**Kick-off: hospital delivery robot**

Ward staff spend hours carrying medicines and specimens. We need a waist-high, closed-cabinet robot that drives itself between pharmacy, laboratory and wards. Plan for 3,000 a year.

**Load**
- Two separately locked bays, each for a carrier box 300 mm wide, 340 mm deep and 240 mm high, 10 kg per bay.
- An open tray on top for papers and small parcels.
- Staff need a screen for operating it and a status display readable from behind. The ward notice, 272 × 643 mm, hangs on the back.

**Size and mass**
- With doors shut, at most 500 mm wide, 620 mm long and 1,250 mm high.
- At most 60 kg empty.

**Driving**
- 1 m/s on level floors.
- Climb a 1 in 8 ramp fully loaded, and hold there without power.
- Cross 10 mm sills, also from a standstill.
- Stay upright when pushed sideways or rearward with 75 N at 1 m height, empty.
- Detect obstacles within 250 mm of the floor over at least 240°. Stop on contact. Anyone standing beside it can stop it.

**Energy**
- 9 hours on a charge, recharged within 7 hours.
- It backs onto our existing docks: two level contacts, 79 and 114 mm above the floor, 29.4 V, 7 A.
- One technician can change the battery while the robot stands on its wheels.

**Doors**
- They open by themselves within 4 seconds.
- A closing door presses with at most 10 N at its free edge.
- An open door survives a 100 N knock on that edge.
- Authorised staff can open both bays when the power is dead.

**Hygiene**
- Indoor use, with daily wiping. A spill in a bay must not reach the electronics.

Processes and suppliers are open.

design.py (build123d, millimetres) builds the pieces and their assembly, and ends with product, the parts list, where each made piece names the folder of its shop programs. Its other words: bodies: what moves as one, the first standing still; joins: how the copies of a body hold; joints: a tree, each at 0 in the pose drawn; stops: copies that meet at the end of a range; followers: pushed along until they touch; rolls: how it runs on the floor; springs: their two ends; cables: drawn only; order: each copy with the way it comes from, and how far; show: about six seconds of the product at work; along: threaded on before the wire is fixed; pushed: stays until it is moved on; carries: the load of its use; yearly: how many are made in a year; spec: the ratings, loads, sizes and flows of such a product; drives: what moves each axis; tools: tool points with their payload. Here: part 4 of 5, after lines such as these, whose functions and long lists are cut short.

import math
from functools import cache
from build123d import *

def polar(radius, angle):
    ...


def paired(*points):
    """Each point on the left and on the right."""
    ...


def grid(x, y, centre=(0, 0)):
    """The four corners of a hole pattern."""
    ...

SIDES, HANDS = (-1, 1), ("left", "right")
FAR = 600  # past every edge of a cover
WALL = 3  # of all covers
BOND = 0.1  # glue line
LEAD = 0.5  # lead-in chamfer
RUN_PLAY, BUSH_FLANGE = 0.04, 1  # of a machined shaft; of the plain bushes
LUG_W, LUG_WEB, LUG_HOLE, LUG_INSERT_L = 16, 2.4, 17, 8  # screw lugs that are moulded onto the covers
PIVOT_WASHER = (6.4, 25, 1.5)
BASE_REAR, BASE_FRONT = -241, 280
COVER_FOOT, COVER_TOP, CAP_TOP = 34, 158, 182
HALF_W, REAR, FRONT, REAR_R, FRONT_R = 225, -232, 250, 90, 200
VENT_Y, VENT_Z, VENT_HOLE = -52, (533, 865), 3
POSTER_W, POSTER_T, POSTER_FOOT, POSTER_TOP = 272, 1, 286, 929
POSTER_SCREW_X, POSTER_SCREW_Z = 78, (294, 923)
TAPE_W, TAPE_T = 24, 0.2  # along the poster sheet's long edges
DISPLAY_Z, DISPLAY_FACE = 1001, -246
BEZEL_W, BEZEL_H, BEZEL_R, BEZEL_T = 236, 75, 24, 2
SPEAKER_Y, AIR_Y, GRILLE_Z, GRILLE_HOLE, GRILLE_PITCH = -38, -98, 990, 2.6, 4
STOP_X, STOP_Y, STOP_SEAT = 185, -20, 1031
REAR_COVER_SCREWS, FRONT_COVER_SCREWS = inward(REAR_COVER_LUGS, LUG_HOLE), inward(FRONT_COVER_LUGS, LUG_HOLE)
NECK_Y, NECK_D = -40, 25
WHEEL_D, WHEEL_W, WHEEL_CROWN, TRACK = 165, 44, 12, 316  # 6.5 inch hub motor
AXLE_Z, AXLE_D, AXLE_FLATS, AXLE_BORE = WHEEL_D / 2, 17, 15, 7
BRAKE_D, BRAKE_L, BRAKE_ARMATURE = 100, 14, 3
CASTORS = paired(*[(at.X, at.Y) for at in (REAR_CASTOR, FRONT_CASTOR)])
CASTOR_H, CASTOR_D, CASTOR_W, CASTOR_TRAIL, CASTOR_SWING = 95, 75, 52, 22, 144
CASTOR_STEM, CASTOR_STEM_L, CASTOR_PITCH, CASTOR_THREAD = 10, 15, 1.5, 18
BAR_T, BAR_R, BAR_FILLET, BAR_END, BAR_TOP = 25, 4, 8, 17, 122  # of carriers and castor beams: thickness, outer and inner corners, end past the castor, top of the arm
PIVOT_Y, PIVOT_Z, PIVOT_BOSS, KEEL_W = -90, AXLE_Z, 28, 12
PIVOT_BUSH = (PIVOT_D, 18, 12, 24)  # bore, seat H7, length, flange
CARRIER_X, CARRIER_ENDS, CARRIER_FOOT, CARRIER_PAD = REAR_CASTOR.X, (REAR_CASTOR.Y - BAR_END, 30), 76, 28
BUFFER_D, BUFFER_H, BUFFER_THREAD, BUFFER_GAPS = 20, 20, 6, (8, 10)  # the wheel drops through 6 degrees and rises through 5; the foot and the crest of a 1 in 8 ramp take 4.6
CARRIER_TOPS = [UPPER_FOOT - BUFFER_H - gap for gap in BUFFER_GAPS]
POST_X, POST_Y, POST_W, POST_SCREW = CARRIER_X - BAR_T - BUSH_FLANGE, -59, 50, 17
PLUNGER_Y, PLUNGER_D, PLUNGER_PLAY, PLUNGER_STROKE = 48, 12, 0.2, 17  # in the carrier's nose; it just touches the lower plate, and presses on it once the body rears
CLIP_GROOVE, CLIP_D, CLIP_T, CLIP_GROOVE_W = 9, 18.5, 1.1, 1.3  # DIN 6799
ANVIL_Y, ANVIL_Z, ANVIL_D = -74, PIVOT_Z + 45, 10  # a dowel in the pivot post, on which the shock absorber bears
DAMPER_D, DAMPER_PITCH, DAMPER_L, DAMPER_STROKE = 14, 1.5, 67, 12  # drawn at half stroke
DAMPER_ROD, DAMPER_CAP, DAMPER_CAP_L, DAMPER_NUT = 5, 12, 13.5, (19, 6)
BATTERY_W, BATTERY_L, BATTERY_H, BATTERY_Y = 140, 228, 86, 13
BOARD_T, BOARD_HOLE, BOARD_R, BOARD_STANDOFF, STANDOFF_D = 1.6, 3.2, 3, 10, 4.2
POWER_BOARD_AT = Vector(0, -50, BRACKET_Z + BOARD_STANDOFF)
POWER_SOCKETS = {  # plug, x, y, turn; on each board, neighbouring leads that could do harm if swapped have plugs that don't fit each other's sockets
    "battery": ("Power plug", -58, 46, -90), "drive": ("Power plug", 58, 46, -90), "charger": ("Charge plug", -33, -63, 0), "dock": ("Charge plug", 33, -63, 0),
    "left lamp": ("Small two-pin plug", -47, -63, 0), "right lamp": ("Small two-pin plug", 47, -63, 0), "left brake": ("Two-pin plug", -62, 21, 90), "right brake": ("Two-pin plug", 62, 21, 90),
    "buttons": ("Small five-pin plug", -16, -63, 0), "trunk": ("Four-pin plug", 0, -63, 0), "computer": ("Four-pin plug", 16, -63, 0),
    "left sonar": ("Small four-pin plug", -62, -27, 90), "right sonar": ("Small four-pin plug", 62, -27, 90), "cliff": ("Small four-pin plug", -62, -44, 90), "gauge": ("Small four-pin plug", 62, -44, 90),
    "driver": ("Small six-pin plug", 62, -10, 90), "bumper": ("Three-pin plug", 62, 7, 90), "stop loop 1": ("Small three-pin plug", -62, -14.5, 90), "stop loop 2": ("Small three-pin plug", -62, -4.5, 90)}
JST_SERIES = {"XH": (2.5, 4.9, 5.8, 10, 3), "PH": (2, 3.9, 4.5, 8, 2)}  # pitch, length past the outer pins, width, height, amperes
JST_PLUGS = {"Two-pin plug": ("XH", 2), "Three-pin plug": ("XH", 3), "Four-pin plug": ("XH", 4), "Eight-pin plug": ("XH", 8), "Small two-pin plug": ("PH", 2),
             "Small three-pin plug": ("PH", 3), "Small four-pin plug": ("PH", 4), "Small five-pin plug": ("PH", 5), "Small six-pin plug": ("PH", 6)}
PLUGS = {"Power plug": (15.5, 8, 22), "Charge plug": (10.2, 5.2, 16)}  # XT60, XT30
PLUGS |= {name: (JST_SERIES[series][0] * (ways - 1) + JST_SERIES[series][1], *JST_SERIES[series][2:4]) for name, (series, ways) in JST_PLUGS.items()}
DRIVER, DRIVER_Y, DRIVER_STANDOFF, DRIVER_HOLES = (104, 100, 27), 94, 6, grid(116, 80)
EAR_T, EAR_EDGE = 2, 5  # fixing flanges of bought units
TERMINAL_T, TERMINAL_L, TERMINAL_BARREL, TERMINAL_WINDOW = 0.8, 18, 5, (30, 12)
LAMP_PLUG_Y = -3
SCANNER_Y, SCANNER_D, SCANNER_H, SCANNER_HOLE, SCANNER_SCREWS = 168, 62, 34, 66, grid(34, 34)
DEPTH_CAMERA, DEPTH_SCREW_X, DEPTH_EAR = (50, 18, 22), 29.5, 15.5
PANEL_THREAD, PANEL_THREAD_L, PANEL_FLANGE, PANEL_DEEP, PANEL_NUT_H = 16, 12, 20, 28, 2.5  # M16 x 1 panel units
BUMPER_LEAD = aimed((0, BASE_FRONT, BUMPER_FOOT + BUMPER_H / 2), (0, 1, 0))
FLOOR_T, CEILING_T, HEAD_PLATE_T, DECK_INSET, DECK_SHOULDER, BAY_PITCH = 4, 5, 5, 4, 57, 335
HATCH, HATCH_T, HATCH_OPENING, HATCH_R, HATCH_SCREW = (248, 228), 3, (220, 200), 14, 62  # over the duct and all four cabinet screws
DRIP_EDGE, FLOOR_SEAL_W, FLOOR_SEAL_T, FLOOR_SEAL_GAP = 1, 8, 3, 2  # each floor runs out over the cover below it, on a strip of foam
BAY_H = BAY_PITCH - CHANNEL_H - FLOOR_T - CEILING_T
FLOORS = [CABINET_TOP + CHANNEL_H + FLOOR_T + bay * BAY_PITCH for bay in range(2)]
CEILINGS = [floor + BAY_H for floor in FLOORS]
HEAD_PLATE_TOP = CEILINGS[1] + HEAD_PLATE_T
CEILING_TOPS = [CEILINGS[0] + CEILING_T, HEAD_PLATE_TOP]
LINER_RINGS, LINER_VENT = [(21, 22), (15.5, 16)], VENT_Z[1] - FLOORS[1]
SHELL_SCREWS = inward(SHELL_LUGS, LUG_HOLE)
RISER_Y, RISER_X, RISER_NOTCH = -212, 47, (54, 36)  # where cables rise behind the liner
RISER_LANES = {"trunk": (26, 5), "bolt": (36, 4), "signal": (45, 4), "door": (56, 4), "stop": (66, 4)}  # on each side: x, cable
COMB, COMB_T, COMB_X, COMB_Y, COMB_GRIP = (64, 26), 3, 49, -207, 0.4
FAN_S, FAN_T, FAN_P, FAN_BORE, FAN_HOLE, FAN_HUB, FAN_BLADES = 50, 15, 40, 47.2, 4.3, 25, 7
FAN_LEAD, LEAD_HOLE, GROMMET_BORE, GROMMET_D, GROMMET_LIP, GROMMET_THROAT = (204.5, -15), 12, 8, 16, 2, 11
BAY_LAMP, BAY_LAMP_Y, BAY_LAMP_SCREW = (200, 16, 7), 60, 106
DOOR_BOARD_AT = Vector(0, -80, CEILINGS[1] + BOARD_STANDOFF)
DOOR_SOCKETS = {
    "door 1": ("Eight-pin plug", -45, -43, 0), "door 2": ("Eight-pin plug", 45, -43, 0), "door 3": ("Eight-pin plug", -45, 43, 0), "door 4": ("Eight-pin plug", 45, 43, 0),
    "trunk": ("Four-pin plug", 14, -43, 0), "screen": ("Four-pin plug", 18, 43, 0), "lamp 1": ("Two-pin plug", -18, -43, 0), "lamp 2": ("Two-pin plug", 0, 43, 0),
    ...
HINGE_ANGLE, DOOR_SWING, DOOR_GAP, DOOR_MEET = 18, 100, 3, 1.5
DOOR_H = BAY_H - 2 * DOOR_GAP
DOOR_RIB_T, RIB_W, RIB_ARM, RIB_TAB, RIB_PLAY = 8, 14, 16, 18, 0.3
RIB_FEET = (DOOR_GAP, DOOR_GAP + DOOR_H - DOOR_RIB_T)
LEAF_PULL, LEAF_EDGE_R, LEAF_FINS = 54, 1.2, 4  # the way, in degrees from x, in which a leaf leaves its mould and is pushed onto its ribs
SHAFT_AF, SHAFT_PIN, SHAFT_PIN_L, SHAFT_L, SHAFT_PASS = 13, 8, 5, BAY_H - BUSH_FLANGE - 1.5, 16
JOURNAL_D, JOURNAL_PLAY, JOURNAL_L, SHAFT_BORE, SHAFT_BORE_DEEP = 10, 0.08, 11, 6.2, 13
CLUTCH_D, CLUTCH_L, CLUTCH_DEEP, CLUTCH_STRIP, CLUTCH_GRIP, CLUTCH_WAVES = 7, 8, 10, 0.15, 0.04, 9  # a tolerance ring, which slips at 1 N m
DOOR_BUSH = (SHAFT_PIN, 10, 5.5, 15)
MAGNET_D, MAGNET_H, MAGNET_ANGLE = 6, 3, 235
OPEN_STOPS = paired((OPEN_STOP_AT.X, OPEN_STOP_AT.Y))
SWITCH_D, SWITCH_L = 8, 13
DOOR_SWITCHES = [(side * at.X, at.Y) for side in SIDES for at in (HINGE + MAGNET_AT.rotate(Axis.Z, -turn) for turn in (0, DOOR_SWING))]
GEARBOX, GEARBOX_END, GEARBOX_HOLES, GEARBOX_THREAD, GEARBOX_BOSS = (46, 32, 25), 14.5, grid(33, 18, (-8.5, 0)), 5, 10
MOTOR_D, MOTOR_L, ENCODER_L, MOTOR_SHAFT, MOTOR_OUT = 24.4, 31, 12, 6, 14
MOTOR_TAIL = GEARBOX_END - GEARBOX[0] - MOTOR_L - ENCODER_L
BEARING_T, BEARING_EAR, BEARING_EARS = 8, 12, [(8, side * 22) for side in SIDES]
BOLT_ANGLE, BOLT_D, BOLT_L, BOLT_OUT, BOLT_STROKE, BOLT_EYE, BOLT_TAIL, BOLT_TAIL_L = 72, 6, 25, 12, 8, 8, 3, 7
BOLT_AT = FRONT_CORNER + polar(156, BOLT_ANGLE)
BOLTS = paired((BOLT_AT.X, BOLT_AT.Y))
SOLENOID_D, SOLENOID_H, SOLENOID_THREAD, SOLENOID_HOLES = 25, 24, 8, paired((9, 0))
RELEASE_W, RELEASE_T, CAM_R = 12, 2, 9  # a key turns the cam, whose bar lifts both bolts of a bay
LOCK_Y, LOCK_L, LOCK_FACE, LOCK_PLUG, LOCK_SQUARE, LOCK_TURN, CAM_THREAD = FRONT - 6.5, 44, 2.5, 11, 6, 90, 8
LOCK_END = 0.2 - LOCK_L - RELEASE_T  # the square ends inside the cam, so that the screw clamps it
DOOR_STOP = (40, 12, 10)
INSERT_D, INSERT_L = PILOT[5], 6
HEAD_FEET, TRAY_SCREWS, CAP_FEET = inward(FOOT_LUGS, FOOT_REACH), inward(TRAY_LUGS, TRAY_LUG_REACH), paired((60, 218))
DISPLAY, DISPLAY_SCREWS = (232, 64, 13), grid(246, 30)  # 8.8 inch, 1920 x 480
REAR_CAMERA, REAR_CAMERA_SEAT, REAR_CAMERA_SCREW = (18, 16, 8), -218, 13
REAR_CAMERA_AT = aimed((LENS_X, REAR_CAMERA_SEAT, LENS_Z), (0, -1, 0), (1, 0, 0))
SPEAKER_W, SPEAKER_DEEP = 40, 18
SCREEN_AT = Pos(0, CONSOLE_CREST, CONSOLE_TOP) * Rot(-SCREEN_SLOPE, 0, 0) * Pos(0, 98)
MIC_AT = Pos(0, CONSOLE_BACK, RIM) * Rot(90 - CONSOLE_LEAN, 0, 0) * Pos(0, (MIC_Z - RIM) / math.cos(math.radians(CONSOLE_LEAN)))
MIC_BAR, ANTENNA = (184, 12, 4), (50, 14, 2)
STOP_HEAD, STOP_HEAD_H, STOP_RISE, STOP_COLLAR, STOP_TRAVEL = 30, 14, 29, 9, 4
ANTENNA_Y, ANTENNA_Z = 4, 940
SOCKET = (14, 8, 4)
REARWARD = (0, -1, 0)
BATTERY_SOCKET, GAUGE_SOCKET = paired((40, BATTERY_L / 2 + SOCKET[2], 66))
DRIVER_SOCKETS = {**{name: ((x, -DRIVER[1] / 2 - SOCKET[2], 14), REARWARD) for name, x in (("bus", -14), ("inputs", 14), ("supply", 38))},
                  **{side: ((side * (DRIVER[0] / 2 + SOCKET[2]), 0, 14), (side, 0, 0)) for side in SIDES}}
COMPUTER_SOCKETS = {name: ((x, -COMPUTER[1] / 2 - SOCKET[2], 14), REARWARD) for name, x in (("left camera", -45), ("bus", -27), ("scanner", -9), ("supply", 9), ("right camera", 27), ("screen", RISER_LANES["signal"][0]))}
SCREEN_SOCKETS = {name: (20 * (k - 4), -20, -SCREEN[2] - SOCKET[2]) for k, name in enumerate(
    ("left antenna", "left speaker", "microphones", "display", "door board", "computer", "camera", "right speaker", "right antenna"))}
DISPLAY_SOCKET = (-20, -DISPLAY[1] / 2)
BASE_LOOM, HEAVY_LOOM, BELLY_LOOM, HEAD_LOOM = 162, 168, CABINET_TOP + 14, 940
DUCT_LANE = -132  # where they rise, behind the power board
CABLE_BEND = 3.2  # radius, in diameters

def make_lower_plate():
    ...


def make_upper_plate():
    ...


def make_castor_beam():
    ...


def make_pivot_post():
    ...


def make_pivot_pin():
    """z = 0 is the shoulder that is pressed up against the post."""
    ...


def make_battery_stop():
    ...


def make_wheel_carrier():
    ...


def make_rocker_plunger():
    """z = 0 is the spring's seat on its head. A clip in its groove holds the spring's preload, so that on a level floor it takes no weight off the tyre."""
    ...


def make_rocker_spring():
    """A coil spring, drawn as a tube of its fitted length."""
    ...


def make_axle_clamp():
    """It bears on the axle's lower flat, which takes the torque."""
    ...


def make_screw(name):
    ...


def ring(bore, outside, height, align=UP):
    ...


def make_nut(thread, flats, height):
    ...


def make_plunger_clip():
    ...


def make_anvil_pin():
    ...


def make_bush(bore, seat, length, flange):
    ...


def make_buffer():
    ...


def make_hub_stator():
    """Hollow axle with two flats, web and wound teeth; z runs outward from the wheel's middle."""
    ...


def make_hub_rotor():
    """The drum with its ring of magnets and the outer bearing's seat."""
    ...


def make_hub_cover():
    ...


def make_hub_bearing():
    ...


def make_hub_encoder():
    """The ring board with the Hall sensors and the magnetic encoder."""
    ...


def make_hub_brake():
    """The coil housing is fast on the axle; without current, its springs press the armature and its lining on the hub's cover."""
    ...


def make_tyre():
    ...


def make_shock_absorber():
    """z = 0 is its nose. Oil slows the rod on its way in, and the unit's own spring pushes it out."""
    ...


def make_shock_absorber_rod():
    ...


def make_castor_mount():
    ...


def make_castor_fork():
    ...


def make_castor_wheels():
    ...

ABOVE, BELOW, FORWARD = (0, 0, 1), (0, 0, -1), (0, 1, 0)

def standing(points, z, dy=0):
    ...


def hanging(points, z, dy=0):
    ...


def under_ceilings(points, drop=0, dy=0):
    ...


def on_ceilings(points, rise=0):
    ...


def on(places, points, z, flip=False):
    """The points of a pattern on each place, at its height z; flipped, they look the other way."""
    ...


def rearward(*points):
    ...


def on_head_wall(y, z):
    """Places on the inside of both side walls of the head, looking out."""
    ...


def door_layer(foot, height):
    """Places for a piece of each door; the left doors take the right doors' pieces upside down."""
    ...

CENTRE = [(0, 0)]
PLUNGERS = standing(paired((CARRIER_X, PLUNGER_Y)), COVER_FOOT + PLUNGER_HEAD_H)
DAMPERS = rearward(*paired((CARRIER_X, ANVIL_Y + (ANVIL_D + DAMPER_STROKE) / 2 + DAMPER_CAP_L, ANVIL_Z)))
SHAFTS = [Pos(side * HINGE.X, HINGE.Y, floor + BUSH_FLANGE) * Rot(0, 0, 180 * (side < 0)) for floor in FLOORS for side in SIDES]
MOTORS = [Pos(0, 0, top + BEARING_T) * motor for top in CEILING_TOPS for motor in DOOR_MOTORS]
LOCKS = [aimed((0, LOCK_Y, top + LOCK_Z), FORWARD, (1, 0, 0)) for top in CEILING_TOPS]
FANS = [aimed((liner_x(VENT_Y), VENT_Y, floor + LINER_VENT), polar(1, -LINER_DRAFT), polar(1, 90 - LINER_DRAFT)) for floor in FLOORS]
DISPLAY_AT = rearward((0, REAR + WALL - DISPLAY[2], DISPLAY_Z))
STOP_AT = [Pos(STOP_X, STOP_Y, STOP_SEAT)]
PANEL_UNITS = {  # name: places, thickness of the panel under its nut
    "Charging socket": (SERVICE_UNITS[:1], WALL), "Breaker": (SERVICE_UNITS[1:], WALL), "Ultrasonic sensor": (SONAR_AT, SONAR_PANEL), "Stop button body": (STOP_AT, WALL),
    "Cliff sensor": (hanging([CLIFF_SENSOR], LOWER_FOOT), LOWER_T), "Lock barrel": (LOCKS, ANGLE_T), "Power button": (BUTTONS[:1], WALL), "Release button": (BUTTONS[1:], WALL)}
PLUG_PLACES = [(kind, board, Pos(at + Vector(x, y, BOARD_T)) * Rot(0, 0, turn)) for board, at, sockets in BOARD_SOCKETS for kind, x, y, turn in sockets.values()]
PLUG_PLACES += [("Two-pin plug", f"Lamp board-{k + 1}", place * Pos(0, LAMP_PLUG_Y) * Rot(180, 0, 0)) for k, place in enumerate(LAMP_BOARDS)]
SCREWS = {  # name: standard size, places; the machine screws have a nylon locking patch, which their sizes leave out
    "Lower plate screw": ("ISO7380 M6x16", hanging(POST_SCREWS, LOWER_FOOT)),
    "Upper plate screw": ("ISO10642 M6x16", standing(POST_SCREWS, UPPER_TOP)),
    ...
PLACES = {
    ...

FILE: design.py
    "Floor seal": [Pos(0, 0, floor - FLOOR_T - FLOOR_SEAL_T) for floor in FLOORS],
    "Floor hatch": [Pos(0, NECK_Y, floor - HATCH_T) for floor in FLOORS],
    "Hatch gasket": [Pos(0, NECK_Y, floor - FLOOR_T) for floor in FLOORS],
    "Hatch ledge": [Pos(0, NECK_Y, floor - FLOOR_T - HATCH_T) for floor in FLOORS],
    **dict.fromkeys(("Liner", "Liner seal"), [Pos(0, 0, floor) for floor in FLOORS]),
    "Bay ceiling": [Pos(0, 0, CEILINGS[0])],
    "Head plate": [Pos(0, 0, CEILINGS[1])],
    "Shell nut": hanging(SHELL_SCREWS, CEILINGS[1]),
    "Cable comb": [Pos(0, RISER_Y, HEAD_PLATE_TOP + COMB_T) * Rot(0, 180, 0), Pos(0, RISER_Y, HEAD_PLATE_TOP)],
    "Grommet": standing([FAN_LEAD], HEAD_PLATE_TOP),
    "Fascia": [Pos(0, 0, CEILINGS[0] + CEILING_T)],
    "Fan": FANS,
    "Fan nut": on(FANS, grid(FAN_P, FAN_P), FAN_T),
    "Bay lamp": under_ceilings(CENTRE, dy=BAY_LAMP_Y),
    "Door stop": under_ceilings(CENTRE, dy=FRONT - WALL - RIB_W - DOOR_STOP[1] / 2),
    "Door leaf": door_layer(DOOR_GAP, DOOR_H),
    "Door foot rib": door_layer(RIB_FEET[0], DOOR_RIB_T),
    "Door rib": door_layer(RIB_FEET[1], DOOR_RIB_T),
    "Door shaft": SHAFTS,
    "Door bush": on(SHAFTS, CENTRE, -BUSH_FLANGE),
    "Door magnet": [place for ceiling in CEILINGS for place in standing(DOOR_SWITCHES[::2], ceiling - DOOR_GAP - MAGNET_H)],
    "Door switch": on_ceilings(DOOR_SWITCHES, -CEILING_T),
    **dict.fromkeys(("Door motor", "Door motor shaft", "Door bearing"), MOTORS),
    "Clutch ring": on(SHAFTS, CENTRE, SHAFT_L + JOURNAL_L - CLUTCH_DEEP),
    "Open stop": under_ceilings(OPEN_STOPS),
    **dict.fromkeys(("Solenoid", "Door bolt"), on_ceilings(BOLTS)),
    "Bolt nut": on_ceilings(BOLTS, SOLENOID_H + RELEASE_T),
    "Release bar": on_ceilings([(0, BOLT_AT.Y)], SOLENOID_H),
    "Release cam": on(LOCKS, CENTRE, -LOCK_L, True),
    "Lock plug": LOCKS,
    "Lock bracket": [place * Rot(0, 0, 180) for place in on_ceilings([(0, LOCK_Y)])],
    "Door board": [Pos(DOOR_BOARD_AT)],
    "Poster sheet": rearward((0, REAR, (POSTER_FOOT + POSTER_TOP) / 2)),
    "Poster strip": rearward(*[(0, REAR - POSTER_T, z) for z in POSTER_SCREW_Z]),
    "Poster tape": rearward(*paired(((POSTER_W - TAPE_W) / 2, REAR - POSTER_T, (POSTER_FOOT + POSTER_TOP) / 2))),
    "Poster insert": rearward(*paired(*[(POSTER_SCREW_X, REAR, z) for z in POSTER_SCREW_Z])),
    "Console cap insert": hanging(CAP_FEET, HEAD_PLATE_TOP),
    "Cover insert": hanging(REAR_COVER_SCREWS + FRONT_COVER_SCREWS, COVER_FOOT),
    "Head insert": hanging(HEAD_FEET, HEAD_PLATE_TOP),
    "Bar display": DISPLAY_AT,
    "Bezel": rearward((0, DISPLAY_FACE + BEZEL_T, DISPLAY_Z)),
    "Rear camera": [REAR_CAMERA_AT],
    "Speaker": on_head_wall(SPEAKER_Y, GRILLE_Z),
    "Touch screen": [SCREEN_AT],
    "Microphone bar": on([MIC_AT], [(0, -MIC_BAR[1] / 2 + 1)], -WALL - BOND, True),
    "Antenna": on(on_head_wall(ANTENNA_Y, ANTENNA_Z), CENTRE, 0, True),
    "Stop button head": STOP_AT,
    **{name: places for name, (_, places) in SCREWS.items()},
}


def placed(name, piece=None):
    """All copies of a piece in their places; a screw is made from its standard size."""
    piece = piece or make_screw(SCREWS[name][0])
    return [place * piece for place in PLACES[name]]


def copies(*names, share=(0, 1)):
    """The copies' names; share = (k, n) takes the k-th of n equal lots of each."""
    k, n = share
    return [f"{name}-{i + 1}" for name in names for i in range(k * len(PLACES[name]) // n, (k + 1) * len(PLACES[name]) // n)]


# ---------------------------------------------------------------- harness

def cable(diameter, *corners, colour="black", first="frame"):
    """A cable along straight runs, bent at just over three diameters' radius; its first run lies on the body first."""
    corners = [Vector(corner) for corner in corners]
    ways = [(b - a).normalized() for a, b in zip(corners, corners[1:])]
    through = [(corners[0], ways[0])]
    for corner, before, after in zip(corners[1:], ways, ways[1:]):
        setback = CABLE_BEND * diameter * math.tan(math.radians(before.get_angle(after)) / 2)
        through += [(corner - before * setback, before), (corner + after * setback, after)]
    through.append((corners[-1], ways[-1]))
    return {"d": diameter, "finish": f"{colour} rubber",
            "through": [[first if k < 3 else "frame", [round(v, 2) for v in at], [round(v, 3) for v in way]] for k, (at, way) in enumerate(through)]}


def mouth(name, at, way, run, k=0):
    """A socket's mouth on a copy, and the corner that lies run in front of it."""
    return [(PLACES[name][k] * Pos(Vector(at) + Vector(way) * step)).position for step in (0, run)]


def above(corners, height=BASE_LOOM):
    """The corner over the last of these."""
    return Vector(corners[-1].X, corners[-1].Y, height)


def nose_loop(x):
    """Slack behind the front cover, so that it can be drawn off before its sensors are unplugged."""
    return [(x, BASE_FRONT - 55, COVER_FOOT + 14), (x, BASE_FRONT - 105, COVER_FOOT + 14)]


def plug_top(board_at, socket, height, pin=0):
    """The top of a plug on a board, and the corner above it; pin shifts it along the plug."""
    kind, x, y, turn = socket
    top = board_at + Vector(x, y, BOARD_T + PLUGS[kind][2]) + polar(pin, turn)
    return [top, Vector(top.X, top.Y, height)]


def power(name, height=BASE_LOOM, pin=0):
    return plug_top(POWER_BOARD_AT, POWER_SOCKETS[name], height, pin)[::-1]


def door_board(name, height=HEAD_LOOM):
    return plug_top(DOOR_BOARD_AT, DOOR_SOCKETS[name], height)[::-1]


def computer(name):
    return mouth("Computer", *COMPUTER_SOCKETS[name], 12)[::-1]


def screen(name, run=50):
    return mouth("Touch screen", SCREEN_SOCKETS[name], BELOW, run)[::-1]


def duct(x, top=BELLY_LOOM):
    """Up along the cable duct's rear wall."""
    return [(x, DUCT_LANE, BASE_LOOM), (x, DUCT_LANE, top)]


def riser(side, lane, foot, top=HEAD_LOOM):
    """Up between the liner and the body shell."""
    x = side * RISER_LANES[lane][0]
    return [(x, RISER_Y, foot), (x, RISER_Y, top)]


def power_cables():
    tail, rise = Vector(0, 0, -PANEL_DEEP), 14
    plus, minus = (mouth("Battery", Vector(BATTERY_SOCKET) + (3.6 * pole, 0), FORWARD, 26) for pole in SIDES)
    feed, back = (mouth("Breaker", tail + (3 * pole, 0), BELOW, rise) for pole in SIDES)
    lane = BAR_T / 2 + 4 - POST_X  # along the left pivot post
    cables = [
        cable(4, *plus, above(plus), (lane, 30, BASE_LOOM), (lane, -108, BASE_LOOM), above(feed), *feed[::-1], colour="red"),
        cable(4, *back, above(back, HEAVY_LOOM), (-58, -112, HEAVY_LOOM), *power("battery", HEAVY_LOOM, 3.6), colour="red"),
        cable(4, *minus, above(minus), (-40, 120, BASE_LOOM), (-54, 40, HEAVY_LOOM), *power("battery", HEAVY_LOOM, -3.6))]
    for k, (pole, colour) in enumerate(((-1, "black"), (1, "red"))):
        at, way = DRIVER_SOCKETS["supply"]
        supply = mouth("Servo driver", Vector(at) - (3.6 * pole, 0), way, rise)
        barrel = mouth("Ring terminal", (-TERMINAL_L, 0, TERMINAL_BARREL / 2), (-1, 0, 0), 12 + 5 * k, k)
        socket, ahead = mouth("Charging socket", tail + (0, 2 * pole), BELOW, 14 + 2 * pole), [barrel[1] + (0, 28)]
        aside = [socket[1] + (0, 22 - 2 * pole)]
        cables += [
            cable(4, *supply, above(supply, HEAVY_LOOM), *power("drive", HEAVY_LOOM, 3.6 * pole), colour=colour),
            cable(3, *barrel, *ahead, above(ahead), *power("dock", pin=2.5 * pole), colour=colour),
            cable(3, *socket, *aside, above(aside, BASE_LOOM - 3.2), *power("charger", BASE_LOOM - 3.2, 2.5 * pole), colour=colour)]
    return cables


def base_cables():
    cables, low, high = [], BASE_LOOM - 5, BELLY_LOOM + 8
    for k, (side, hand) in enumerate(zip(SIDES, HANDS)):
        lane = side * (BATTERY_W / 2 + 10)  # between the battery bracket and the wheel carrier
        lamp = mouth("Lamp board", (0, LAMP_PLUG_Y, -PLUGS["Two-pin plug"][2]), BELOW, 10, k)
        brake = mouth("Hub brake", (BRAKE_D / 2, 0, -(WHEEL_W + BRAKE_L) / 2), (1, 0, 0), 12, k)
        cables += [
            cable(5, (side * TRACK / 2, 0, AXLE_Z), (lane, 0, AXLE_Z), (lane, DRIVER_Y, AXLE_Z - 20), *mouth("Servo driver", *DRIVER_SOCKETS[side], 24)[::-1], first=f"{hand} carrier"),
            cable(3, *brake, above(brake, low - 4) + (0, -29), *power(f"{hand} brake", low - 4), first=f"{hand} carrier"),
            cable(2.5, *lamp, (side * 60, -182, low - 3), *power(f"{hand} lamp", low - 3)),
            cable(3, *mouth("Ultrasonic sensor", (0, 0, -PANEL_DEEP), BELOW, 12, k), *nose_loop(side * 28), (side * 50, 165, low), (side * 50, -60, low), *power(f"{hand} sonar", low)),
            cable(4, *mouth("Depth camera", (0, 0, -DEPTH_CAMERA[2] - SOCKET[2]), BELOW, 20, k), *nose_loop(side * 18), (side * 24, 168, BASE_LOOM), *duct(side * 24), *computer(f"{hand} camera")),
            cable(4, *power(f"stop loop {k + 1}")[::-1], *duct(side * 36, high), *riser(side, "stop", high), *door_board(f"stop loop {k + 1}"), colour="yellow")]
    bus, inputs = (mouth("Servo driver", *DRIVER_SOCKETS[name], 12) for name in ("bus", "inputs"))
    gauge = mouth("Battery", GAUGE_SOCKET, FORWARD, 26)
    return cables + [
        cable(3, BUMPER_LEAD.position, *nose_loop(8), (14, 160, low), (28, 130, low), (28, -20, low), (45, -40, BASE_LOOM + 4), *power("bumper", BASE_LOOM + 4)),
        cable(3, *mouth("Laser scanner", (0, 0, -SOCKET[2]), BELOW, 12), (6, 120, BASE_LOOM), *duct(6), *computer("scanner")),
        cable(3, *bus, above(bus), *duct(-9), *computer("bus")),
        cable(3, *inputs, above(inputs), (14, -60, low), *power("driver", low - 4), colour="yellow"),
        cable(3, *gauge, above(gauge), (47, 120, BASE_LOOM), (47, -74, BASE_LOOM), *power("gauge"), colour="grey"),
        cable(3, *mouth("Cliff sensor", (0, 0, -PANEL_DEEP), BELOW, 50), (-62, -140, low - 4), *power("cliff", low - 4)),
        cable(4, *power("computer", BELLY_LOOM)[::-1], *computer("supply")),
        cable(5, *power("trunk", high)[::-1], *riser(1, "trunk", high), *door_board("trunk")),
        cable(5, *power("buttons", high)[::-1], *riser(-1, "trunk", high), *door_board("buttons"))]


def cabinet_cables():
    cables = []
    for bay, ceiling in enumerate(CEILINGS):
        run = CEILING_TOPS[bay] + BEARING_T + GEARBOX[2] / 2
        for k, side in enumerate(SIDES, 2 * bay):
            tail = mouth("Door motor", (MOTOR_TAIL, 0, -GEARBOX[2] / 2), (-1, 0, 0), 30, k)
            cables.append(cable(4, *tail, *([] if bay else riser(side, "door", run)), *door_board(f"door {k + 1}")))
            lead, loom = mouth("Solenoid", (0, -SOLENOID_D / 2, SOLENOID_H - 6), REARWARD, 30, k), HEAD_LOOM + 8 - 8 * bay
            cables.append(cable(4, *lead, *([] if bay else riser(side, "bolt", lead[0].Z, loom)), *door_board(f"bolt {k + 1}", loom)))
            for switch, flank in zip((2 * k, 2 * k + 1), (side, -side)):
                top = mouth("Door switch", (0, 0, SWITCH_L), ABOVE, 10, switch)
                plug = mouth("Door motor", (MOTOR_TAIL + ENCODER_L / 2, flank * (MOTOR_D / 2 - 1), -GEARBOX[2] / 2), (0, flank, 0), 12, k)
                cables.append(cable(2, *top, *plug[::-1]))
        lamp = mouth("Bay lamp", (0, 0, 0), BELOW, HEAD_LOOM - ceiling if bay else run - ceiling, bay)
        cables.append(cable(4, *lamp, *([] if bay else riser(-1, "signal", run)), *door_board(f"lamp {bay + 1}")))
        x, y, z = FAN_LEAD[0], FAN_LEAD[1] + 2 - 4 * bay, FLOORS[bay] + LINER_VENT
        loom = HEAD_LOOM - 3 * bay
        cables.append(cable(2.5, (x, VENT_Y + FAN_S / 2, z), (x, y, z), (x, y, loom), *door_board(f"fan {bay + 1}", loom)))
    return cables


def head_loop(rise, *points):
    """Slack over the head plate, so that the head is plugged in while it hangs 200 above its place."""
    return [(x, y, HEAD_LOOM + rise) for x, y in points]

def head_cables():
    start, release = (mouth(name, (0, 0, -PANEL_DEEP), BELOW, run) for name, run in (("Power button", 45), ("Release button", 26)))
    cables = [
        *[cable(4, *mouth("Stop button body", (0, 4.5 * (2 - k), -PANEL_DEEP), BELOW, STOP_SEAT - PANEL_DEEP - HEAD_LOOM - rise), *head_loop(rise, (140, -140), (70, -140)),
                *door_board(f"stop contact {k}", HEAD_LOOM + rise), colour="yellow") for k, rise in enumerate((15, 20, 25), 1)],
        cable(3, *start, *head_loop(20, (-150, -160), (-100, -160)), *door_board("power button", HEAD_LOOM + 20)),
        cable(3, *release, *head_loop(38, (130, -165), (-40, -165)), *door_board("release button", HEAD_LOOM + 38)),
        cable(4, *door_board("screen", HEAD_LOOM + 6)[::-1], *head_loop(6, (100, 40), (70, 130), (0, 110)), *screen("door board")),
        cable(4, computer("screen")[1], *riser(1, "signal", BELLY_LOOM, HEAD_LOOM + 10), *head_loop(10, (20, -60), (-80, 30), (-60, 120)), *head_loop(22, (20, 100)),
              *screen("computer"), colour="grey"),
        cable(4, *mouth("Bar display", (*DISPLAY_SOCKET, -DISPLAY[2] - EAR_T - 2.5), REARWARD, 20), (-20, -45, HEAD_LOOM + 28), *screen("display")),
        cable(3, *mouth("Rear camera", (0, 0, -REAR_CAMERA[2]), BELOW, 20), (45, -45, HEAD_LOOM + 28), *screen("camera")),
        cable(3, *mouth("Microphone bar", (-40, 0, MIC_BAR[2]), ABOVE, 16), *screen("microphones", 26))]
    for k, hand in enumerate(HANDS):
        cables += [cable(2.5, *mouth("Speaker", (-8, 0, -SPEAKER_DEEP), BELOW, 50, k), *screen(f"{hand} speaker")),
                   cable(1.5, *mouth("Antenna", (0, 0, ANTENNA[2]), ABOVE, 30, k), *screen(f"{hand} antenna", 30), colour="grey")]
    return cables


# ---------------------------------------------------------------- order of assembly

def put(names, way=ABOVE, travel=200):
    return [{"put": names, "from": [round(v, 4) for v in way], "travel": travel}]


def along(name, share=(0, 1), travel=30, sense=1):
    """Each copy comes in along its own z axis; those that come the same way share a step."""
    lots = {}
    for copy in copies(name, share=share):
        way = PLACES[name][int(copy.rpartition("-")[2]) - 1].z_axis.direction * sense
        lots.setdefault(tuple(round(v, 4) for v in way), []).append(copy)
    return [step for way, lot in lots.items() for step in put(lot, way, travel)]


def group(name, steps, way=ABOVE, travel=200):
    """Built on the bench, then put in as one."""
    return [{"group": name, "steps": steps}] + put(["@" + name], way, travel)


def panel_steps(name, *inside, share=(0, 1)):
    """A unit goes through its panel, with the pieces inside it, and gets its nut."""
    nuts = dict(zip(copies(*PANEL_UNITS), copies("Panel nut")))
    (step,) = along(name, share, 60)
    return [step | {"put": step["put"] + copies(*inside, share=share)}] + put([nuts[unit] for unit in step["put"]], -Vector(step["from"]), 50)


def drive_unit(k):
    lot, outward = (k, 2), (SIDES[k], 0, 0)
    carrier = put(copies("Wheel carrier", share=lot)) + along("Pivot bush", lot) + put(copies(*CASTOR_PARTS, share=(k, 4)), BELOW)
    carrier += along("Rocker spring", lot, sense=-1) + along("Rocker plunger", lot, 80, -1) + put(copies("Plunger clip", share=lot), FORWARD, 30)
    carrier += put(copies("Shock absorber", "Shock absorber rod", share=lot), FORWARD) + [{"put": copies("Shock absorber nut", share=lot), "path": [[0, -72, 0], [0, 0, 60]]}]
    steps = put(copies("Pivot post", share=lot)) + along("Pivot pin", lot) + along("Anvil pin", lot)
    steps += group(f"{HANDS[k]} rocker", carrier, outward) + along("Pivot washer", lot) + along("Pivot screw", lot)
    return group(f"{HANDS[k]} drive unit", steps + put(copies(*HUB_PARTS, share=lot), BELOW) + put(copies("Axle clamp", share=lot), BELOW) + along("Clamp screw", lot))


def battery_stop(k):
    lot = (k, 2)
    return group(f"battery stop {k + 1}", put(copies("Battery stop", share=lot)) + along("Battery pad", lot), FORWARD, 400) + along("Battery stop screw", lot)


def power_pack():
    """The battery slides in between the front castors; with the front cover and the front stop off, it comes out that way while the robot stands on its wheels.
    So does the servo driver, whose rear screws and plugs are reached through the duct."""
    steps = put(["Battery bracket-1"]) + along("Battery nut") + along("Board standoff", (0, 2), sense=-1) + along("Driver standoff", sense=-1) + along("Battery felt", travel=20)
    steps += board_steps("Power board-1") + along("Power board screw") + put(["Servo driver-1"]) + along("Driver screw")
    return battery_stop(0) + group("power pack", steps) + along("Battery screw") + put(["Battery-1"], FORWARD, 400) + battery_stop(1)


def chassis_steps():
    steps = put(["Lower plate-1"]) + panel_steps("Cliff sensor")
    for k, hand in enumerate(HANDS):
        steps += drive_unit(k) + group(f"{hand} front castor", put([f"Castor beam-{k + 1}"]) + put(copies(*CASTOR_PARTS, share=(k + 2, 4)), BELOW))
    scanner = group("scanner", put(["Scanner plate-1"]) + put(["Laser scanner-1"]) + along("Scanner screw"), BELOW) + along("Scanner plate screw")
    top = put(["Upper plate-1"]) + put(copies("Neck post")) + along("Neck screw") + along("Buffer") + along("Upper buffer screw") + scanner
    return steps + along("Lower plate screw") + power_pack() + group("upper plate", top) + along("Upper plate screw")


def plugs_of(board):
    return [copy for kind in PLUGS for copy, owner in zip(copies(kind), [owner for other, owner, _ in PLUG_PLACES if other == kind]) if owner == board]


def board_steps(board, way=ABOVE):
    return group(board.lower().replace("-", " "), put([board]) + put(plugs_of(board), way, 30), way, 60)


def base_cover_steps():
    """The covers' leads and the cabinet's looms are plugged into the power board from above."""
    contacts = put(["Contact carrier-1"]) + along("Charging strip") + along("Strip screw") + along("Ring terminal") + along("Terminal washer") + along("Terminal screw")
    rear = put(["Rear base cover-1"]) + along("Cover insert", (0, 3)) + group("contacts", contacts, FORWARD, 40) + along("Contact carrier screw")
    rear += put(["Tail lens-1"], FORWARD, 40) + board_steps("Lamp board-1", FORWARD) + board_steps("Lamp board-2", FORWARD) + along("Lamp board screw")
    rear += put(["Service pocket-1"], (1, 0, 0), 40) + panel_steps("Charging socket") + panel_steps("Breaker")
    rear += along("Service magnet") + along("Service cover")
    front = (put(["Front base cover-1"]) + put(["Sensor panel-1"], REARWARD, 40) + along("Depth camera", sense=-1) + along("Depth camera screw")
             + panel_steps("Ultrasonic sensor") + put(copies("Cover insert")[2:], BELOW, 30) + put(["Contact strip-1"], FORWARD))
    return (group("rear cover", rear, REARWARD, 360) + put(["Rear skirt-1"], BELOW) + along("Rear cover screw") + along("Skirt screw")
            + group("front cover", front, FORWARD) + put(["Front skirt-1"], BELOW) + along("Front cover screw")
            + put(["Base cap-1"]) + along("Cap screw") + along("Marker plate") + put(["Cable duct-1"]))


def bay_steps(bay):
    """A bay's floor and liner."""
    lot = (bay, 2)
    floor = (put(copies("Bay floor", share=lot)) + along("Door bush", lot) + along("Floor seal", lot, sense=-1) + along("Hatch ledge", lot, sense=-1)
             + along("Hatch gasket", lot) + along("Floor hatch", lot) + along("Hatch screw", lot))
    liner = put(copies("Liner", share=lot)) + along("Fan", lot) + along("Fan screw", lot) + along("Fan nut", lot)
    return (group(f"floor {bay + 1}", floor, ABOVE, 700) + along("Floor screw", lot) + put(copies("Liner nut", share=lot), ABOVE, 700)
            + group(f"liner {bay + 1}", liner, ABOVE, 700) + along("Rear liner screw", lot) + along("Liner screw", lot))


def ceiling_steps(bay):
    """What a bay's ceiling carries."""
    lot = (bay, 2)
    steps = along("Door switch", lot)
    for door in ((2 * bay, 4), (2 * bay + 1, 4)):
        steps += put(copies("Solenoid", "Door bolt", share=door)) + along("Solenoid screw", door)
    lock = put(copies("Lock bracket", share=lot)) + panel_steps("Lock barrel", "Lock plug", share=lot) + along("Release cam", lot) + along("Cam screw", lot)
    steps += group(f"lock {bay + 1}", lock) + along("Lock bracket screw", lot) + along("Release bar", lot) + along("Bolt nut", lot)
    return steps + along("Bay lamp", lot) + along("Bay lamp screw", lot) + along("Door stop", lot)


def through_front(name, share=(0, 1)):
    """Small pieces, which come in through a bay's open front at half its height."""
    places, steps = dict(zip(copies(name), PLACES[name])), []
    for copy in copies(name, share=share):
        at = places[copy].position
        to_middle = min((floor + BAY_H / 2 - at.Z for floor in FLOORS), key=abs)
        steps.append({"put": [copy], "path": [[round(30 * v) for v in places[copy].z_axis.direction], [round(-at.X / 2), 0, round(to_middle)], [0, FAR, 0]]})
    return steps


def door_steps(bay):
    """Each door's drive is pressed together on the bench; the ribs slide onto its shaft while the bolts are lifted.
    The upper drives are let down through the head plate. The lower ones slide in from the side and drop into their bushes, and are changed that way with door and fascia off."""
    steps, lot = [], (bay, 2)
    lifted = {"aside": dict.fromkeys(copies("Door bolt", "Bolt nut", share=lot), [0, 0, BOLT_STROKE])}
    for k, side in enumerate(SIDES, 2 * bay):
        door, out = (k, 4), polar(1, HINGE_ANGLE)
        shaft = group(f"door shaft {k + 1}", put(copies("Door shaft", share=door)) + along("Clutch ring", door), BELOW, 40)
        drive = put(copies("Door motor", "Door motor shaft", share=door)) + along("Door bearing", door) + along("Door motor screw", door) + shaft
        bench, fitting = group(f"door drive {k + 1}", drive, ABOVE, 360)
        sideways = [[round(side * run * out.X, 2), round(run * out.Y, 2), rise] for run, rise in ((0, SHAFT_PIN_L + 0.2), (DOOR_BUSH[3], 0), (0, -BUSH_FLANGE), (150, 0))]
        steps += [bench, fitting if bay else {"put": fitting["put"], "path": sideways}] + through_front("Door bearing screw", door) + put(copies("Door foot rib", share=door), FORWARD)
        bench, fitting = group(f"door rib {k + 1}", put(copies("Door rib", share=door)) + along("Door magnet", door), FORWARD)
        steps += [bench, fitting | lifted]
    return steps + through_front("Rib screw", lot) + through_front("Open stop", lot) + through_front("Open stop screw", lot)


def bracket_steps(lot):
    """A deck's four brackets, each on a nut that is let down its upright's slot."""
    return put(copies("Bracket nut", share=lot), ABOVE, 700) + put(copies("Deck bracket", share=lot), ABOVE, 700) + along("Bracket washer", lot) + along("Bracket screw", lot)


def cabinet_steps():
    lower, upper = (0, 2), (1, 2)
    frame = put(["Cabinet plate-1"]) + put(copies("Upright")) + along("Upright screw") + put(["Belly-1"], BELOW) + along("Belly screw")
    ceiling = put(["Bay ceiling-1"]) + ceiling_steps(0)
    top = put(["Head plate-1"]) + along("Shell nut") + along("Board standoff", upper, sense=-1) + put(["Grommet-1"], (1, 0, 0), 40) + put(copies("Cable comb"))
    top += ceiling_steps(1) + board_steps("Door board-1") + along("Door board screw")
    shell = put(["Body shell-1"]) + along("Poster insert", lower) + along("Poster sheet") + along("Poster tape") + along("Poster strip", lower) + along("Lower poster screw")
    return (group("cabinet frame", frame) + along("Cabinet screw") + bracket_steps(lower) + put(["Computer-1"]) + along("Computer screw") + bay_steps(0)
            + group("ceiling", ceiling, ABOVE, 400) + bracket_steps(upper) + through_front("Ceiling screw") + bay_steps(1)
            + group("head plate", top) + along("Head plate screw") + group("shell", shell, ABOVE, 720) + along("Shell screw") + [{"put": copies("Liner seal"), "in_place": "poured"}]
            + door_steps(1) + door_steps(0) + put(["Fascia-1"], FORWARD) + through_front("Fascia screw"))


def leaf_steps():
    """The leaves are snapped onto their ribs last; with its two screws and its open stop out, a door slides off its shaft."""
    way = polar(1, LEAF_PULL)
    return [step for copy, side in zip(copies("Door leaf"), SIDES * 2) for step in put([copy], (side * way.X, way.Y, 0))]


def head_steps():
    shell = (put(["Head shell-1"]) + along("Poster insert", (1, 2)) + along("Bar display", sense=-1) + along("Display screw") + along("Bezel") + along("Rear camera", sense=-1)
             + along("Rear camera screw") + along("Speaker", sense=-1) + along("Antenna") + along("Head insert"))
    tray = put(["Tray-1"]) + panel_steps("Stop button body", "Stop button head") + along("Microphone bar")
    cap = put(["Console cap-1"]) + along("Console cap insert") + panel_steps("Power button") + panel_steps("Release button") + along("Touch screen", travel=50)
    head = shell + group("tray", tray) + along("Tray screw") + group("console cap", cap, FORWARD) + along("Console screw")
    return group("head", head) + through_front("Head screw") + through_front("Console cap screw") + along("Poster strip", (1, 2)) + along("Upper poster screw")


# ---------------------------------------------------------------- bodies, joints and joins

HUB_PARTS = ("Hub stator", "Hub encoder", "Hub brake", "Hub rotor", "Hub cover", "Hub bearing", "Tyre")
CASTOR_PARTS = ("Castor mount", "Castor fork", "Castor wheels")
BAYS = ("lower", "upper")
DOORS = [f"{bay} {hand} door" for bay in BAYS for hand in HANDS]
HUB_MOTOR = "hub servo motor 6.5 inch, 24 V 150 W, 5 N m, peak 12 N m, Hall sensors, 4096 count encoder, with spring-applied brake 24 V 10 W, 8 N m"
CASTOR = "twin-wheel swivel castor 75, polyurethane, ball race, stem M10 x 15, 60 kg"
DOOR_MOTOR = "worm gear motor 12 V 6 rpm, 1.5 N m, 46 x 32, round shaft 6 mm, with two-channel Hall encoder"
SOLENOID = "tubular solenoid bolt 12 V 5 W, 25 x 24, bolt 6 with M3 tail rod, stroke 8, 2 N, spring extended"
SHOCK_ABSORBER = "miniature hydraulic shock absorber M14 x 1.5, stroke 12, 800 N, with cap and return spring"
LOCK = "cam lock M16 x 44, double-D 13.5, quarter turn, keyed alike, square drive 6"
STOP_BUTTON = "emergency stop button M16, 30 mm head, twist release, 3 NC with positive opening, round contact block"


def bodies():
    found = {"frame": [], "stop button": ["Stop button head-1"]}
    for k, (hand, bay) in enumerate(zip(HANDS, BAYS)):
        found[f"{hand} carrier"] = copies("Wheel carrier", "Pivot bush", "Axle clamp", "Clamp screw", *HUB_PARTS[:3], share=(k, 2)) + [f"Castor mount-{k + 1}"]
        found[f"{hand} carrier"] += copies("Shock absorber", "Shock absorber nut", share=(k, 2))
        found[f"{hand} plunger"], found[f"{hand} damper"] = copies("Rocker plunger", "Plunger clip", share=(k, 2)), [f"Shock absorber rod-{k + 1}"]
        found[f"{hand} wheel"] = copies(*HUB_PARTS[3:], share=(k, 2))
        found[f"{bay} key"], found[f"{bay} release"] = copies("Lock plug", "Release cam", "Cam screw", share=(k, 2)), [f"Release bar-{k + 1}"]
    for k, door in enumerate(DOORS):
        found[f"castor fork {k + 1}"], found[f"castor wheel {k + 1}"] = [f"Castor fork-{k + 1}"], [f"Castor wheels-{k + 1}"]
        found[f"{door} drive"] = [f"Door motor shaft-{k + 1}"]
        found[door] = copies("Door leaf", "Door rib", "Door foot rib", "Door shaft", "Door magnet", "Rib screw", "Clutch ring", share=(k, 4))
        found[f"{door} bolt"] = copies("Door bolt", "Bolt nut", share=(k, 4))
    return found


def rocker_range():
    """The angles at which a wheel carrier's rear and front corner meet their buffers."""
    corners = [Vector(abs(y - PIVOT_Y) - BAR_R, top - BAR_R - PIVOT_Z) for y, top in zip(CARRIER_ENDS, CARRIER_TOPS)]
    return [round(end * math.degrees(math.asin((at.Y + gap) / at.length) - math.asin(at.Y / at.length)), 2) for at, gap, end in zip(corners, BUFFER_GAPS, SIDES)]


def joint(name, kind, base, at, axis, moves=None, **more):
    return {"name": name, "type": kind, "on": base, "moves": moves or name, "at": list(at), "axis": list(axis), **more}


def joints():
    # The stop button latches when pushed and is freed by a twist, which has no joint here
    found = [joint("stop button", "slide", "frame", (STOP_X, STOP_Y, STOP_SEAT), BELOW, range=[0, STOP_TRAVEL], holds_by=["Stop button body-1", "Stop button head-1"])]
    for side, hand, plunger, damper in zip(SIDES, HANDS, PLUNGERS, DAMPERS):
        found += [joint(f"{hand} suspension", "hinge", "frame", (side * CARRIER_X, PIVOT_Y, PIVOT_Z), (1, 0, 0), f"{hand} carrier", range=rocker_range(), holds_by="load"),
                  joint(f"{hand} wheel", "hinge", f"{hand} carrier", (side * TRACK / 2, 0, AXLE_Z), (-1, 0, 0)),
                  joint(f"{hand} plunger", "slide", f"{hand} carrier", plunger.position, ABOVE, range=[0, PLUNGER_STROKE]),
                  joint(f"{hand} damper", "slide", f"{hand} carrier", damper.position, FORWARD, range=[-DAMPER_STROKE / 2, DAMPER_STROKE / 2])]
    for k, ((x, y), base) in enumerate(zip(CASTORS, ("left carrier", "right carrier", "frame", "frame")), 1):
        found += [joint(f"castor swivel {k}", "hinge", base, (x, y, CASTOR_H), ABOVE, f"castor fork {k}"),
                  joint(f"castor wheel {k}", "hinge", f"castor fork {k}", (x, y - CASTOR_TRAIL, CASTOR_D / 2), (-1, 0, 0))]
    for k, (door, shaft, bolt, side) in enumerate(zip(DOORS, PLACES["Clutch ring"], PLACES["Door bolt"], SIDES * 2), 1):
        swing = {"range": [0, DOOR_SWING], "after": {f"{door} bolt": BOLT_STROKE}}
        found += [joint(f"{door} bolt", "slide", "frame", bolt.position, ABOVE, range=[0, BOLT_STROKE]),
                  joint(door, "hinge", "frame", shaft.position, (0, 0, -side), f"{door} drive", **swing),
                  joint(f"{door} clutch", "hinge", f"{door} drive", shaft.position, (0, 0, -side), door, holds_by=[f"Clutch ring-{k}", f"Door motor shaft-{k}"], **swing)]
    for k, (bay, lock, bar) in enumerate(zip(BAYS, LOCKS, PLACES["Release bar"]), 1):  # with the key turned, a push on a leaf's hinge edge opens it without power
        found += [joint(f"{bay} key", "hinge", "frame", lock.position, REARWARD, range=[0, LOCK_TURN], holds_by=[f"Lock barrel-{k}", f"Lock plug-{k}"]),
                  joint(f"{bay} release", "slide", "frame", bar.position, ABOVE, range=[0, BOLT_STROKE])]
    return found


def hand_over(doors):
    """A bay is unbolted, opens, shuts and is bolted again."""
    bolts = [f"{door} bolt" for door in doors]
    return [{"move": dict.fromkeys(names, to), "seconds": seconds} for names, to, seconds in ((bolts, BOLT_STROKE, 0.2), (doors, DOOR_SWING, 2.8), (doors, 0, 2.8), (bolts, 0, 0.2))]


def joins():
    """Copies that are pressed, bonded or soldered, shared out evenly over the copies that take them."""
    # Only the header is soldered: its plug pulls out
    found = [[plug, board, "solder"] for board in copies("Power board", "Door board", "Lamp board") for plug in plugs_of(board)]
    ceilings = ["Bay ceiling-1", "Head plate-1"]
    for names, hosts, how in (
            (copies("Pivot bush"), copies("Wheel carrier"), "press"), (copies("Door bush"), copies("Bay floor"), "press"),  # sold oversize for an H7 seat, drawn as pressed in
            (copies("Board standoff"), ["Battery bracket-1", "Head plate-1"], "press"), (copies("Driver standoff"), ["Battery bracket-1"], "press"),
            (copies("Battery nut"), ["Battery bracket-1"], "press"), (copies("Shell nut"), ["Head plate-1"], "press"), (copies("Pivot pin"), copies("Pivot post"), "press"),
            (copies("Poster insert"), copies("Body shell", "Head shell"), "press"),  # these inserts and the next are knurled and set hot
            (copies("Console cap insert"), ["Console cap-1"], "press"), (copies("Cover insert"), ["Rear base cover-1"] + ["Front base cover-1"] * 2, "press"),
            (copies("Head insert"), ["Head shell-1"], "press"), (copies("Anvil pin"), copies("Pivot post"), "press"),
            (copies("Service magnet"), ["Service pocket-1"], "glue"), (copies("Service magnet"), ["Service cover-1"], "magnet"), (copies("Poster tape"), ["Poster sheet-1"], "glue"),
            (copies("Hatch ledge", "Floor seal", "Liner seal"), copies("Bay floor") * 3, "glue"), (copies("Liner seal"), copies("Liner"), "glue"), (copies("Liner seal"), ["Body shell-1"], "glue"),
            (copies("Bezel", "Speaker", "Antenna"), ["Head shell-1"], "glue"), (copies("Microphone bar", "Touch screen"), ["Tray-1", "Console cap-1"], "glue"),
            (copies("Tail lens", "Service pocket"), ["Rear base cover-1"], "glue"), (copies("Contact strip", "Sensor panel"), ["Front base cover-1"], "glue"),
            (["Grommet-1"], ["Head plate-1"], "snap"), (copies("Marker plate"), ["Base cap-1"], "glue"), (copies("Battery pad"), copies("Battery stop"), "glue"),
            (copies("Battery felt"), ["Battery bracket-1"], "glue"), (copies("Cable comb"), ["Head plate-1"], "glue"),
            (copies("Door leaf") * 2, copies("Door rib", "Door foot rib"), "snap"), (copies("Door magnet"), copies("Door rib"), "glue"), (copies("Door stop"), ceilings, "glue")):
        found += [[name, hosts[k * len(hosts) // len(names)], how] for k, name in enumerate(names)]
    return found


# ---------------------------------------------------------------- parts list

def made(material, finish, *names, **more):
    return {name: {"folder": name.lower().replace(" ", "_"), "material": material, "finish": finish, **more} for name in names}


def bought(what, material, finish, grams, *threads):
    return {"bought": what, "material": material, "finish": finish, "grams": grams, **({"threads": list(threads)} if threads else {})}


def threads(points, diameter, pitch, start, end, male=False):
    return [{"male": male, "d": diameter, "pitch": pitch, "from": [x, y, start], "to": [x, y, end]} for x, y in points]


BUSHING = threads(CENTRE, PANEL_THREAD, 1, -LEAD, -PANEL_THREAD_L, male=True)
PIECES = {
    **made("mild steel S235", "black paint", "Lower plate"),
    **made("steel DC01", "white paint", "Service cover"),
    **made("mild steel S235", "zinc steel", "Battery bracket", "Axle clamp", "Deck bracket", "Battery stop", "Lock bracket"),
    **made("aluminium 6061-T6", "aluminium", "Upper plate", "Cabinet plate", "Neck post", "Door rib", "Door foot rib"),
    **made("aluminium A380", "aluminium", "Wheel carrier", "Castor beam", "Pivot post"),
    **made("aluminium 5052-H32", "aluminium", "Bay floor", "Floor hatch", "Hatch ledge", "Bay ceiling", "Head plate", "Scanner plate"),
    **made("aluminium 6063-T6", "aluminium", "Upright"),
    **made("stainless steel 303", "stainless steel", "Pivot pin", "Door shaft"),
    **made("stainless steel 304", "stainless steel", "Marker plate", "Release bar", "Release cam"),
    **made("acetal (POM)", "white plastic", "Door bearing", "Rocker plunger"),
    **made("spring steel", "steel", "Rocker spring"),
    **made("brass C360", "nickel", "Charging strip"),
    **made("ABS", "white plastic", "Rear base cover", "Front base cover", "Service pocket", "Belly", "Body shell", "Liner", "Fascia", "Door leaf", "Head shell", "Console cap"),
    **made("PC", "#a01018 plastic", "Tail lens"),
    **made("ABS", "black plastic", "Rear skirt", "Front skirt", "Sensor panel", "Cable duct", "Base cap", "Tray"),
    **made("ABS V0", "black plastic", "Contact carrier"),
    **made("acrylic", "black plastic", "Bezel"),
    **made("acrylic", "clear", "Poster strip"),
    **made("PET", "clear", "Poster sheet"),
    **made("foam", "black foam", "Battery pad", "Floor seal"),
    **made("felt", "grey felt", "Battery felt"),
    **made("rubber EPDM", "black rubber", "Door stop", "Cable comb", "Hatch gasket"),
    **made("FR4", "green plastic", "Power board", "Door board", "Lamp board"),
    "Hub stator": bought(HUB_MOTOR, "steel", "steel", 1250),
    "Hub encoder": bought(HUB_MOTOR, "FR4", "green plastic", 12),
    "Hub brake": bought(HUB_MOTOR, "steel", "zinc steel", 660),
    "Hub rotor": bought(HUB_MOTOR, "aluminium", "dark grey paint", 850),
    "Hub cover": bought(HUB_MOTOR, "aluminium", "dark grey paint", 150),
    "Hub bearing": bought(HUB_MOTOR, "steel", "steel", 39),
    "Tyre": bought(HUB_MOTOR, "rubber", "black rubber", 380),
    "Castor mount": bought(CASTOR, "zinc steel", "zinc steel", 85, *threads(CENTRE, CASTOR_STEM, CASTOR_PITCH, 0, CASTOR_STEM_L, male=True)),
    "Castor fork": bought(CASTOR, "aluminium", "black paint", 120),
    "Castor wheels": bought(CASTOR, "polyurethane", "dark grey plastic", 190),
    "Pivot bush": bought("flanged plain bush 16 x 18 x 12, flange 24, plastic", "filled pa6 with solid lubricant", "dark grey plastic", 1.2),
    "Pivot washer": bought("large or penny washer M6, 25 x 1.5, zinc steel", "zinc steel", "zinc steel", 5.4),
    "Shock absorber": bought(SHOCK_ABSORBER, "steel", "nickel", 65, *threads(CENTRE, DAMPER_D, DAMPER_PITCH, 0, -DAMPER_L, male=True)),
    "Shock absorber rod": bought(SHOCK_ABSORBER, "steel", "chrome", 10),
    "Shock absorber nut": bought("thin lock nut M14x1.5, hexagon 19, 6 thick, zinc steel", "zinc steel", "zinc steel", 7, *threads(CENTRE, DAMPER_D, DAMPER_PITCH, 0, DAMPER_NUT[1])),
    "Terminal washer": bought("spring lock washer M4, DIN 127 B, 4.1 x 7.6 x 0.9", "spring steel", "zinc steel", 0.2),
    "Open stop": bought("aluminium round spacer M4 x 10, plain, outside 8", "aluminium", "aluminium", 1),
    "Clutch ring": bought("tolerance ring 6 x 7 x 8, stainless spring strip, slips at 1 N m", "stainless spring steel 301", "stainless steel", 0.3),
    "Liner seal": bought("bead of hygienic polyurethane sealant", "polyurethane", "white rubber", 5),
    "Poster tape": bought("translucent adhesive tape, 24 wide", "PET", "#dcdad3 plastic", 4),
    "Door bush": bought("flanged plain bush 8 x 10 x 5.5, flange 15, plastic", "filled pa6 with solid lubricant", "dark grey plastic", 0.36),
    "Buffer": bought("rubber buffer mount 20 x 20 M6, two tapped holes", "rubber", "black rubber", 17,
                     *threads(CENTRE, 6, 1, 0, BUFFER_THREAD), *threads(CENTRE, 6, 1, BUFFER_H, BUFFER_H - BUFFER_THREAD)),
    "Battery": bought("lithium-ion battery pack 25.2 V 40 Ah (7S8P of 21700 cells in a closed ABS case), 40 A, with protection board, thermistor and gauge on RS-485", "ABS", "#24508c plastic", 5000),
    "Servo driver": bought("two-channel hub servo motor driver 24 V, 2 x 15 A, peak 30 A, CAN, with logic supply, quick-stop and forward-limit inputs", "aluminium", "black paint", 430),
    "Computer": bought("fanless navigation computer 24 V 15 W with inertial sensor", "aluminium", "dark grey paint", 700),
    "Laser scanner": bought("laser scanner 5 V 2 W, 25 m, USB", "PC", "black plastic", 150, *threads(SCANNER_SCREWS, 3, 0.5, 0, 6)),
    "Depth camera": bought("stereo depth camera 5 V 2 W, USB", "aluminium", "black plastic", 45),
    "Ultrasonic sensor": bought("ultrasonic sensor M16, 5 V, RS-485", "PBT", "black plastic", 14, *BUSHING),
    "Cliff sensor": bought("infrared distance sensor M16, 5 V, RS-485", "PBT", "black plastic", 12, *BUSHING),
    "Contact strip": bought("pressure-sensitive foam safety bumper 24 x 30, cut to contour, normally closed, 24 V 1 A, self-adhesive", "foam", "black rubber", 90),
    **dict.fromkeys(("Power button", "Release button"), bought("momentary push button M16, flush, 1 NO, 36 V 2 A", "stainless steel", "stainless steel", 18, *BUSHING)),  # drawn as one piece
    "Breaker": bought("push-push thermal circuit breaker switch 30 A 32 V, M16", "PBT", "black plastic", 20, *BUSHING),
    "Charging socket": bought("two-pole charging socket M16, 30 V 10 A", "zinc", "nickel", 16, *BUSHING),
    "Panel nut": bought("thin panel nut M16x1, hexagon 19, 2.5 thick, brass", "brass", "nickel", 2.4, *threads(CENTRE, PANEL_THREAD, 1, 0, PANEL_NUT_H)),
    "Ring terminal": bought("crimp ring terminal M4, 1.5 mm2", "copper", "tin", 1.2),
    "Power plug": bought("XT60 board connector with its plug, 30 A, peak 60 A", "PA6", "yellow plastic", 7),
    "Charge plug": bought("XT30 board connector with its plug, 15 A", "PA6", "yellow plastic", 2),
    **{name: bought(f"JST {series} {ways}-pin header with its keyed plug, {JST_SERIES[series][-1]} A", "PA6", "white plastic", round(math.prod(PLUGS[name]) / 800, 1))
       for name, (series, ways) in JST_PLUGS.items()},
    **dict.fromkeys(("Bracket nut", "Liner nut"), bought("T-slot nut with sprung ball for profile 20, slot 6, M5, 16 x 10 x 4.4, steel", "zinc steel", "zinc steel", 4, *threads(CENTRE, 5, 0.8, 1.3, -3.1))),
    "Grommet": bought("rubber grommet for a 12 mm hole, 12 x 8, 5 mm panel", "rubber", "black rubber", 1.2) | {"flexible": True},
    "Fan": bought("axial fan 50 x 50 x 15, 12 V 1.2 W, 21 m3/h", "PBT", "black plastic", 31),
    "Bay lamp": bought("LED light bar 12 V 2 W", "PC", "white plastic", 30),
    "Door motor": bought(DOOR_MOTOR, "zinc alloy", "zinc alloy", 160, *threads(GEARBOX_HOLES, 3, 0.5, 0, -GEARBOX_THREAD)),
    "Door motor shaft": bought(DOOR_MOTOR, "steel", "steel", 8.6),
    "Solenoid": bought(SOLENOID, "steel", "zinc steel", 75, *threads(SOLENOID_HOLES, 3, 0.5, 0, SOLENOID_THREAD)),
    "Door bolt": bought(SOLENOID, "steel", "steel", 6.5, *threads(CENTRE, BOLT_TAIL, 0.5, SOLENOID_H, SOLENOID_H + BOLT_TAIL_L, male=True)),
    "Lock barrel": bought(LOCK, "zinc alloy", "chrome", 34, *BUSHING),
    "Lock plug": bought(LOCK, "zinc alloy", "chrome", 28, *threads(CENTRE, 4, 0.7, LOCK_END, LOCK_END + CAM_THREAD)),
    "Door switch": bought("Hall proximity sensor M8, 5 V", "brass", "nickel", 4, *threads(CENTRE, SWITCH_D, 1, 0, CEILING_T, male=True)),
    "Bar display": bought("bar display 8.8 inch, 1920 x 480, 5 V 3 W", "glass", "#cfe2ff plastic", 220),
    "Touch screen": bought("touch screen computer 10.1 inch, 24 V 12 W, with Wi-Fi, 4G and lift radio; its cover glass carries the bonding tape", "glass", "black plastic", 780),
    "Rear camera": bought("camera module 5 V, USB", "PC", "black plastic", 6),
    "Speaker": bought("loudspeaker 40 x 18, 4 ohm, 3 W, with adhesive gasket", "steel", "black paint", 45),
    "Microphone bar": bought("four-microphone array 5 V, USB, self-adhesive", "FR4", "black plastic", 12),
    "Antenna": bought("self-adhesive antenna 50 x 14", "FR4", "black plastic", 3),
    "Stop button body": bought(STOP_BUTTON, "PA6", "black plastic", 10, *BUSHING),
    "Stop button head": bought(STOP_BUTTON, "PA6", "red plastic", 8),
    **dict.fromkeys(("Door magnet", "Service magnet"), {"bought": f"MAGNET {MAGNET_D}x{MAGNET_H}"}),
    "Board standoff": {"bought": f"STANDOFF M3x{BOARD_STANDOFF}"},
    "Driver standoff": {"bought": f"STANDOFF M3x{DRIVER_STANDOFF}"},
    "Fan nut": {"bought": "ISO10511 M4"},
    "Bolt nut": {"bought": "ISO10511 M3"},
    "Bracket washer": {"bought": "ISO7089 M5"},
    "Anvil pin": {"bought": f"ISO2338 {ANVIL_D}x{2 * BAR_T}"},
    "Plunger clip": {"bought": f"DIN6799 {CLIP_GROOVE}"},
    **dict.fromkeys(("Cover insert", "Head insert"), {"bought": f"INSERT M4x{LUG_INSERT_L}"}),
    **dict.fromkeys(("Battery nut", "Shell nut"), {"bought": "CLINCH M4"}),
    **dict.fromkeys(("Poster insert", "Console cap insert"), {"bought": f"INSERT M5x{INSERT_L}"}),
    **{name: {"bought": size} for name, (size, _) in SCREWS.items()},
}
PIECES["Lower poster screw"]["finish"] = PIECES["Upper poster screw"]["finish"] = "blackened steel"

if __name__ == "__main__":
    assembly = Compound(children=[
        *placed("Lower plate", make_lower_plate()),  # Lower plate
        *placed("Upper plate", make_upper_plate()),  # Upper plate
        *placed("Pivot post", make_pivot_post()),  # Pivot post
        *placed("Pivot pin", make_pivot_pin()),  # Pivot pin
        *placed("Buffer", make_buffer()),  # Buffer
        *placed("Wheel carrier", make_wheel_carrier()),  # Wheel carrier
        *placed("Pivot bush", make_bush(*PIVOT_BUSH)),  # Pivot bush
        *placed("Pivot washer", ring(*PIVOT_WASHER)),  # Pivot washer
        *placed("Rocker plunger", make_rocker_plunger()),  # Rocker plunger
        *placed("Rocker spring", make_rocker_spring()),  # Rocker spring
        *placed("Plunger clip", make_plunger_clip()),  # Plunger clip
        *placed("Anvil pin", make_anvil_pin()),  # Anvil pin
        *placed("Shock absorber", make_shock_absorber()),  # Shock absorber
        *placed("Shock absorber rod", make_shock_absorber_rod()),  # Shock absorber rod
        *placed("Shock absorber nut", make_nut(DAMPER_D, *DAMPER_NUT)),  # Shock absorber nut
        *placed("Axle clamp", make_axle_clamp()),  # Axle clamp
        *placed("Hub stator", make_hub_stator()),  # Hub stator
        *placed("Hub brake", make_hub_brake()),  # Hub brake
        *placed("Hub rotor", make_hub_rotor()),  # Hub rotor
        *placed("Hub cover", make_hub_cover()),  # Hub cover
        *placed("Tyre", make_tyre()),  # Tyre
        *placed("Hub bearing", make_hub_bearing()),  # Hub bearing
        *placed("Hub encoder", make_hub_encoder()),  # Hub encoder
        *placed("Castor beam", make_castor_beam()),  # Castor beam
        *placed("Castor mount", make_castor_mount()),  # Castor mount
        *placed("Castor fork", make_castor_fork()),  # Castor fork
        *placed("Castor wheels", make_castor_wheels()),  # Castor wheels
        *placed("Battery stop", make_battery_stop()),  # Battery stop
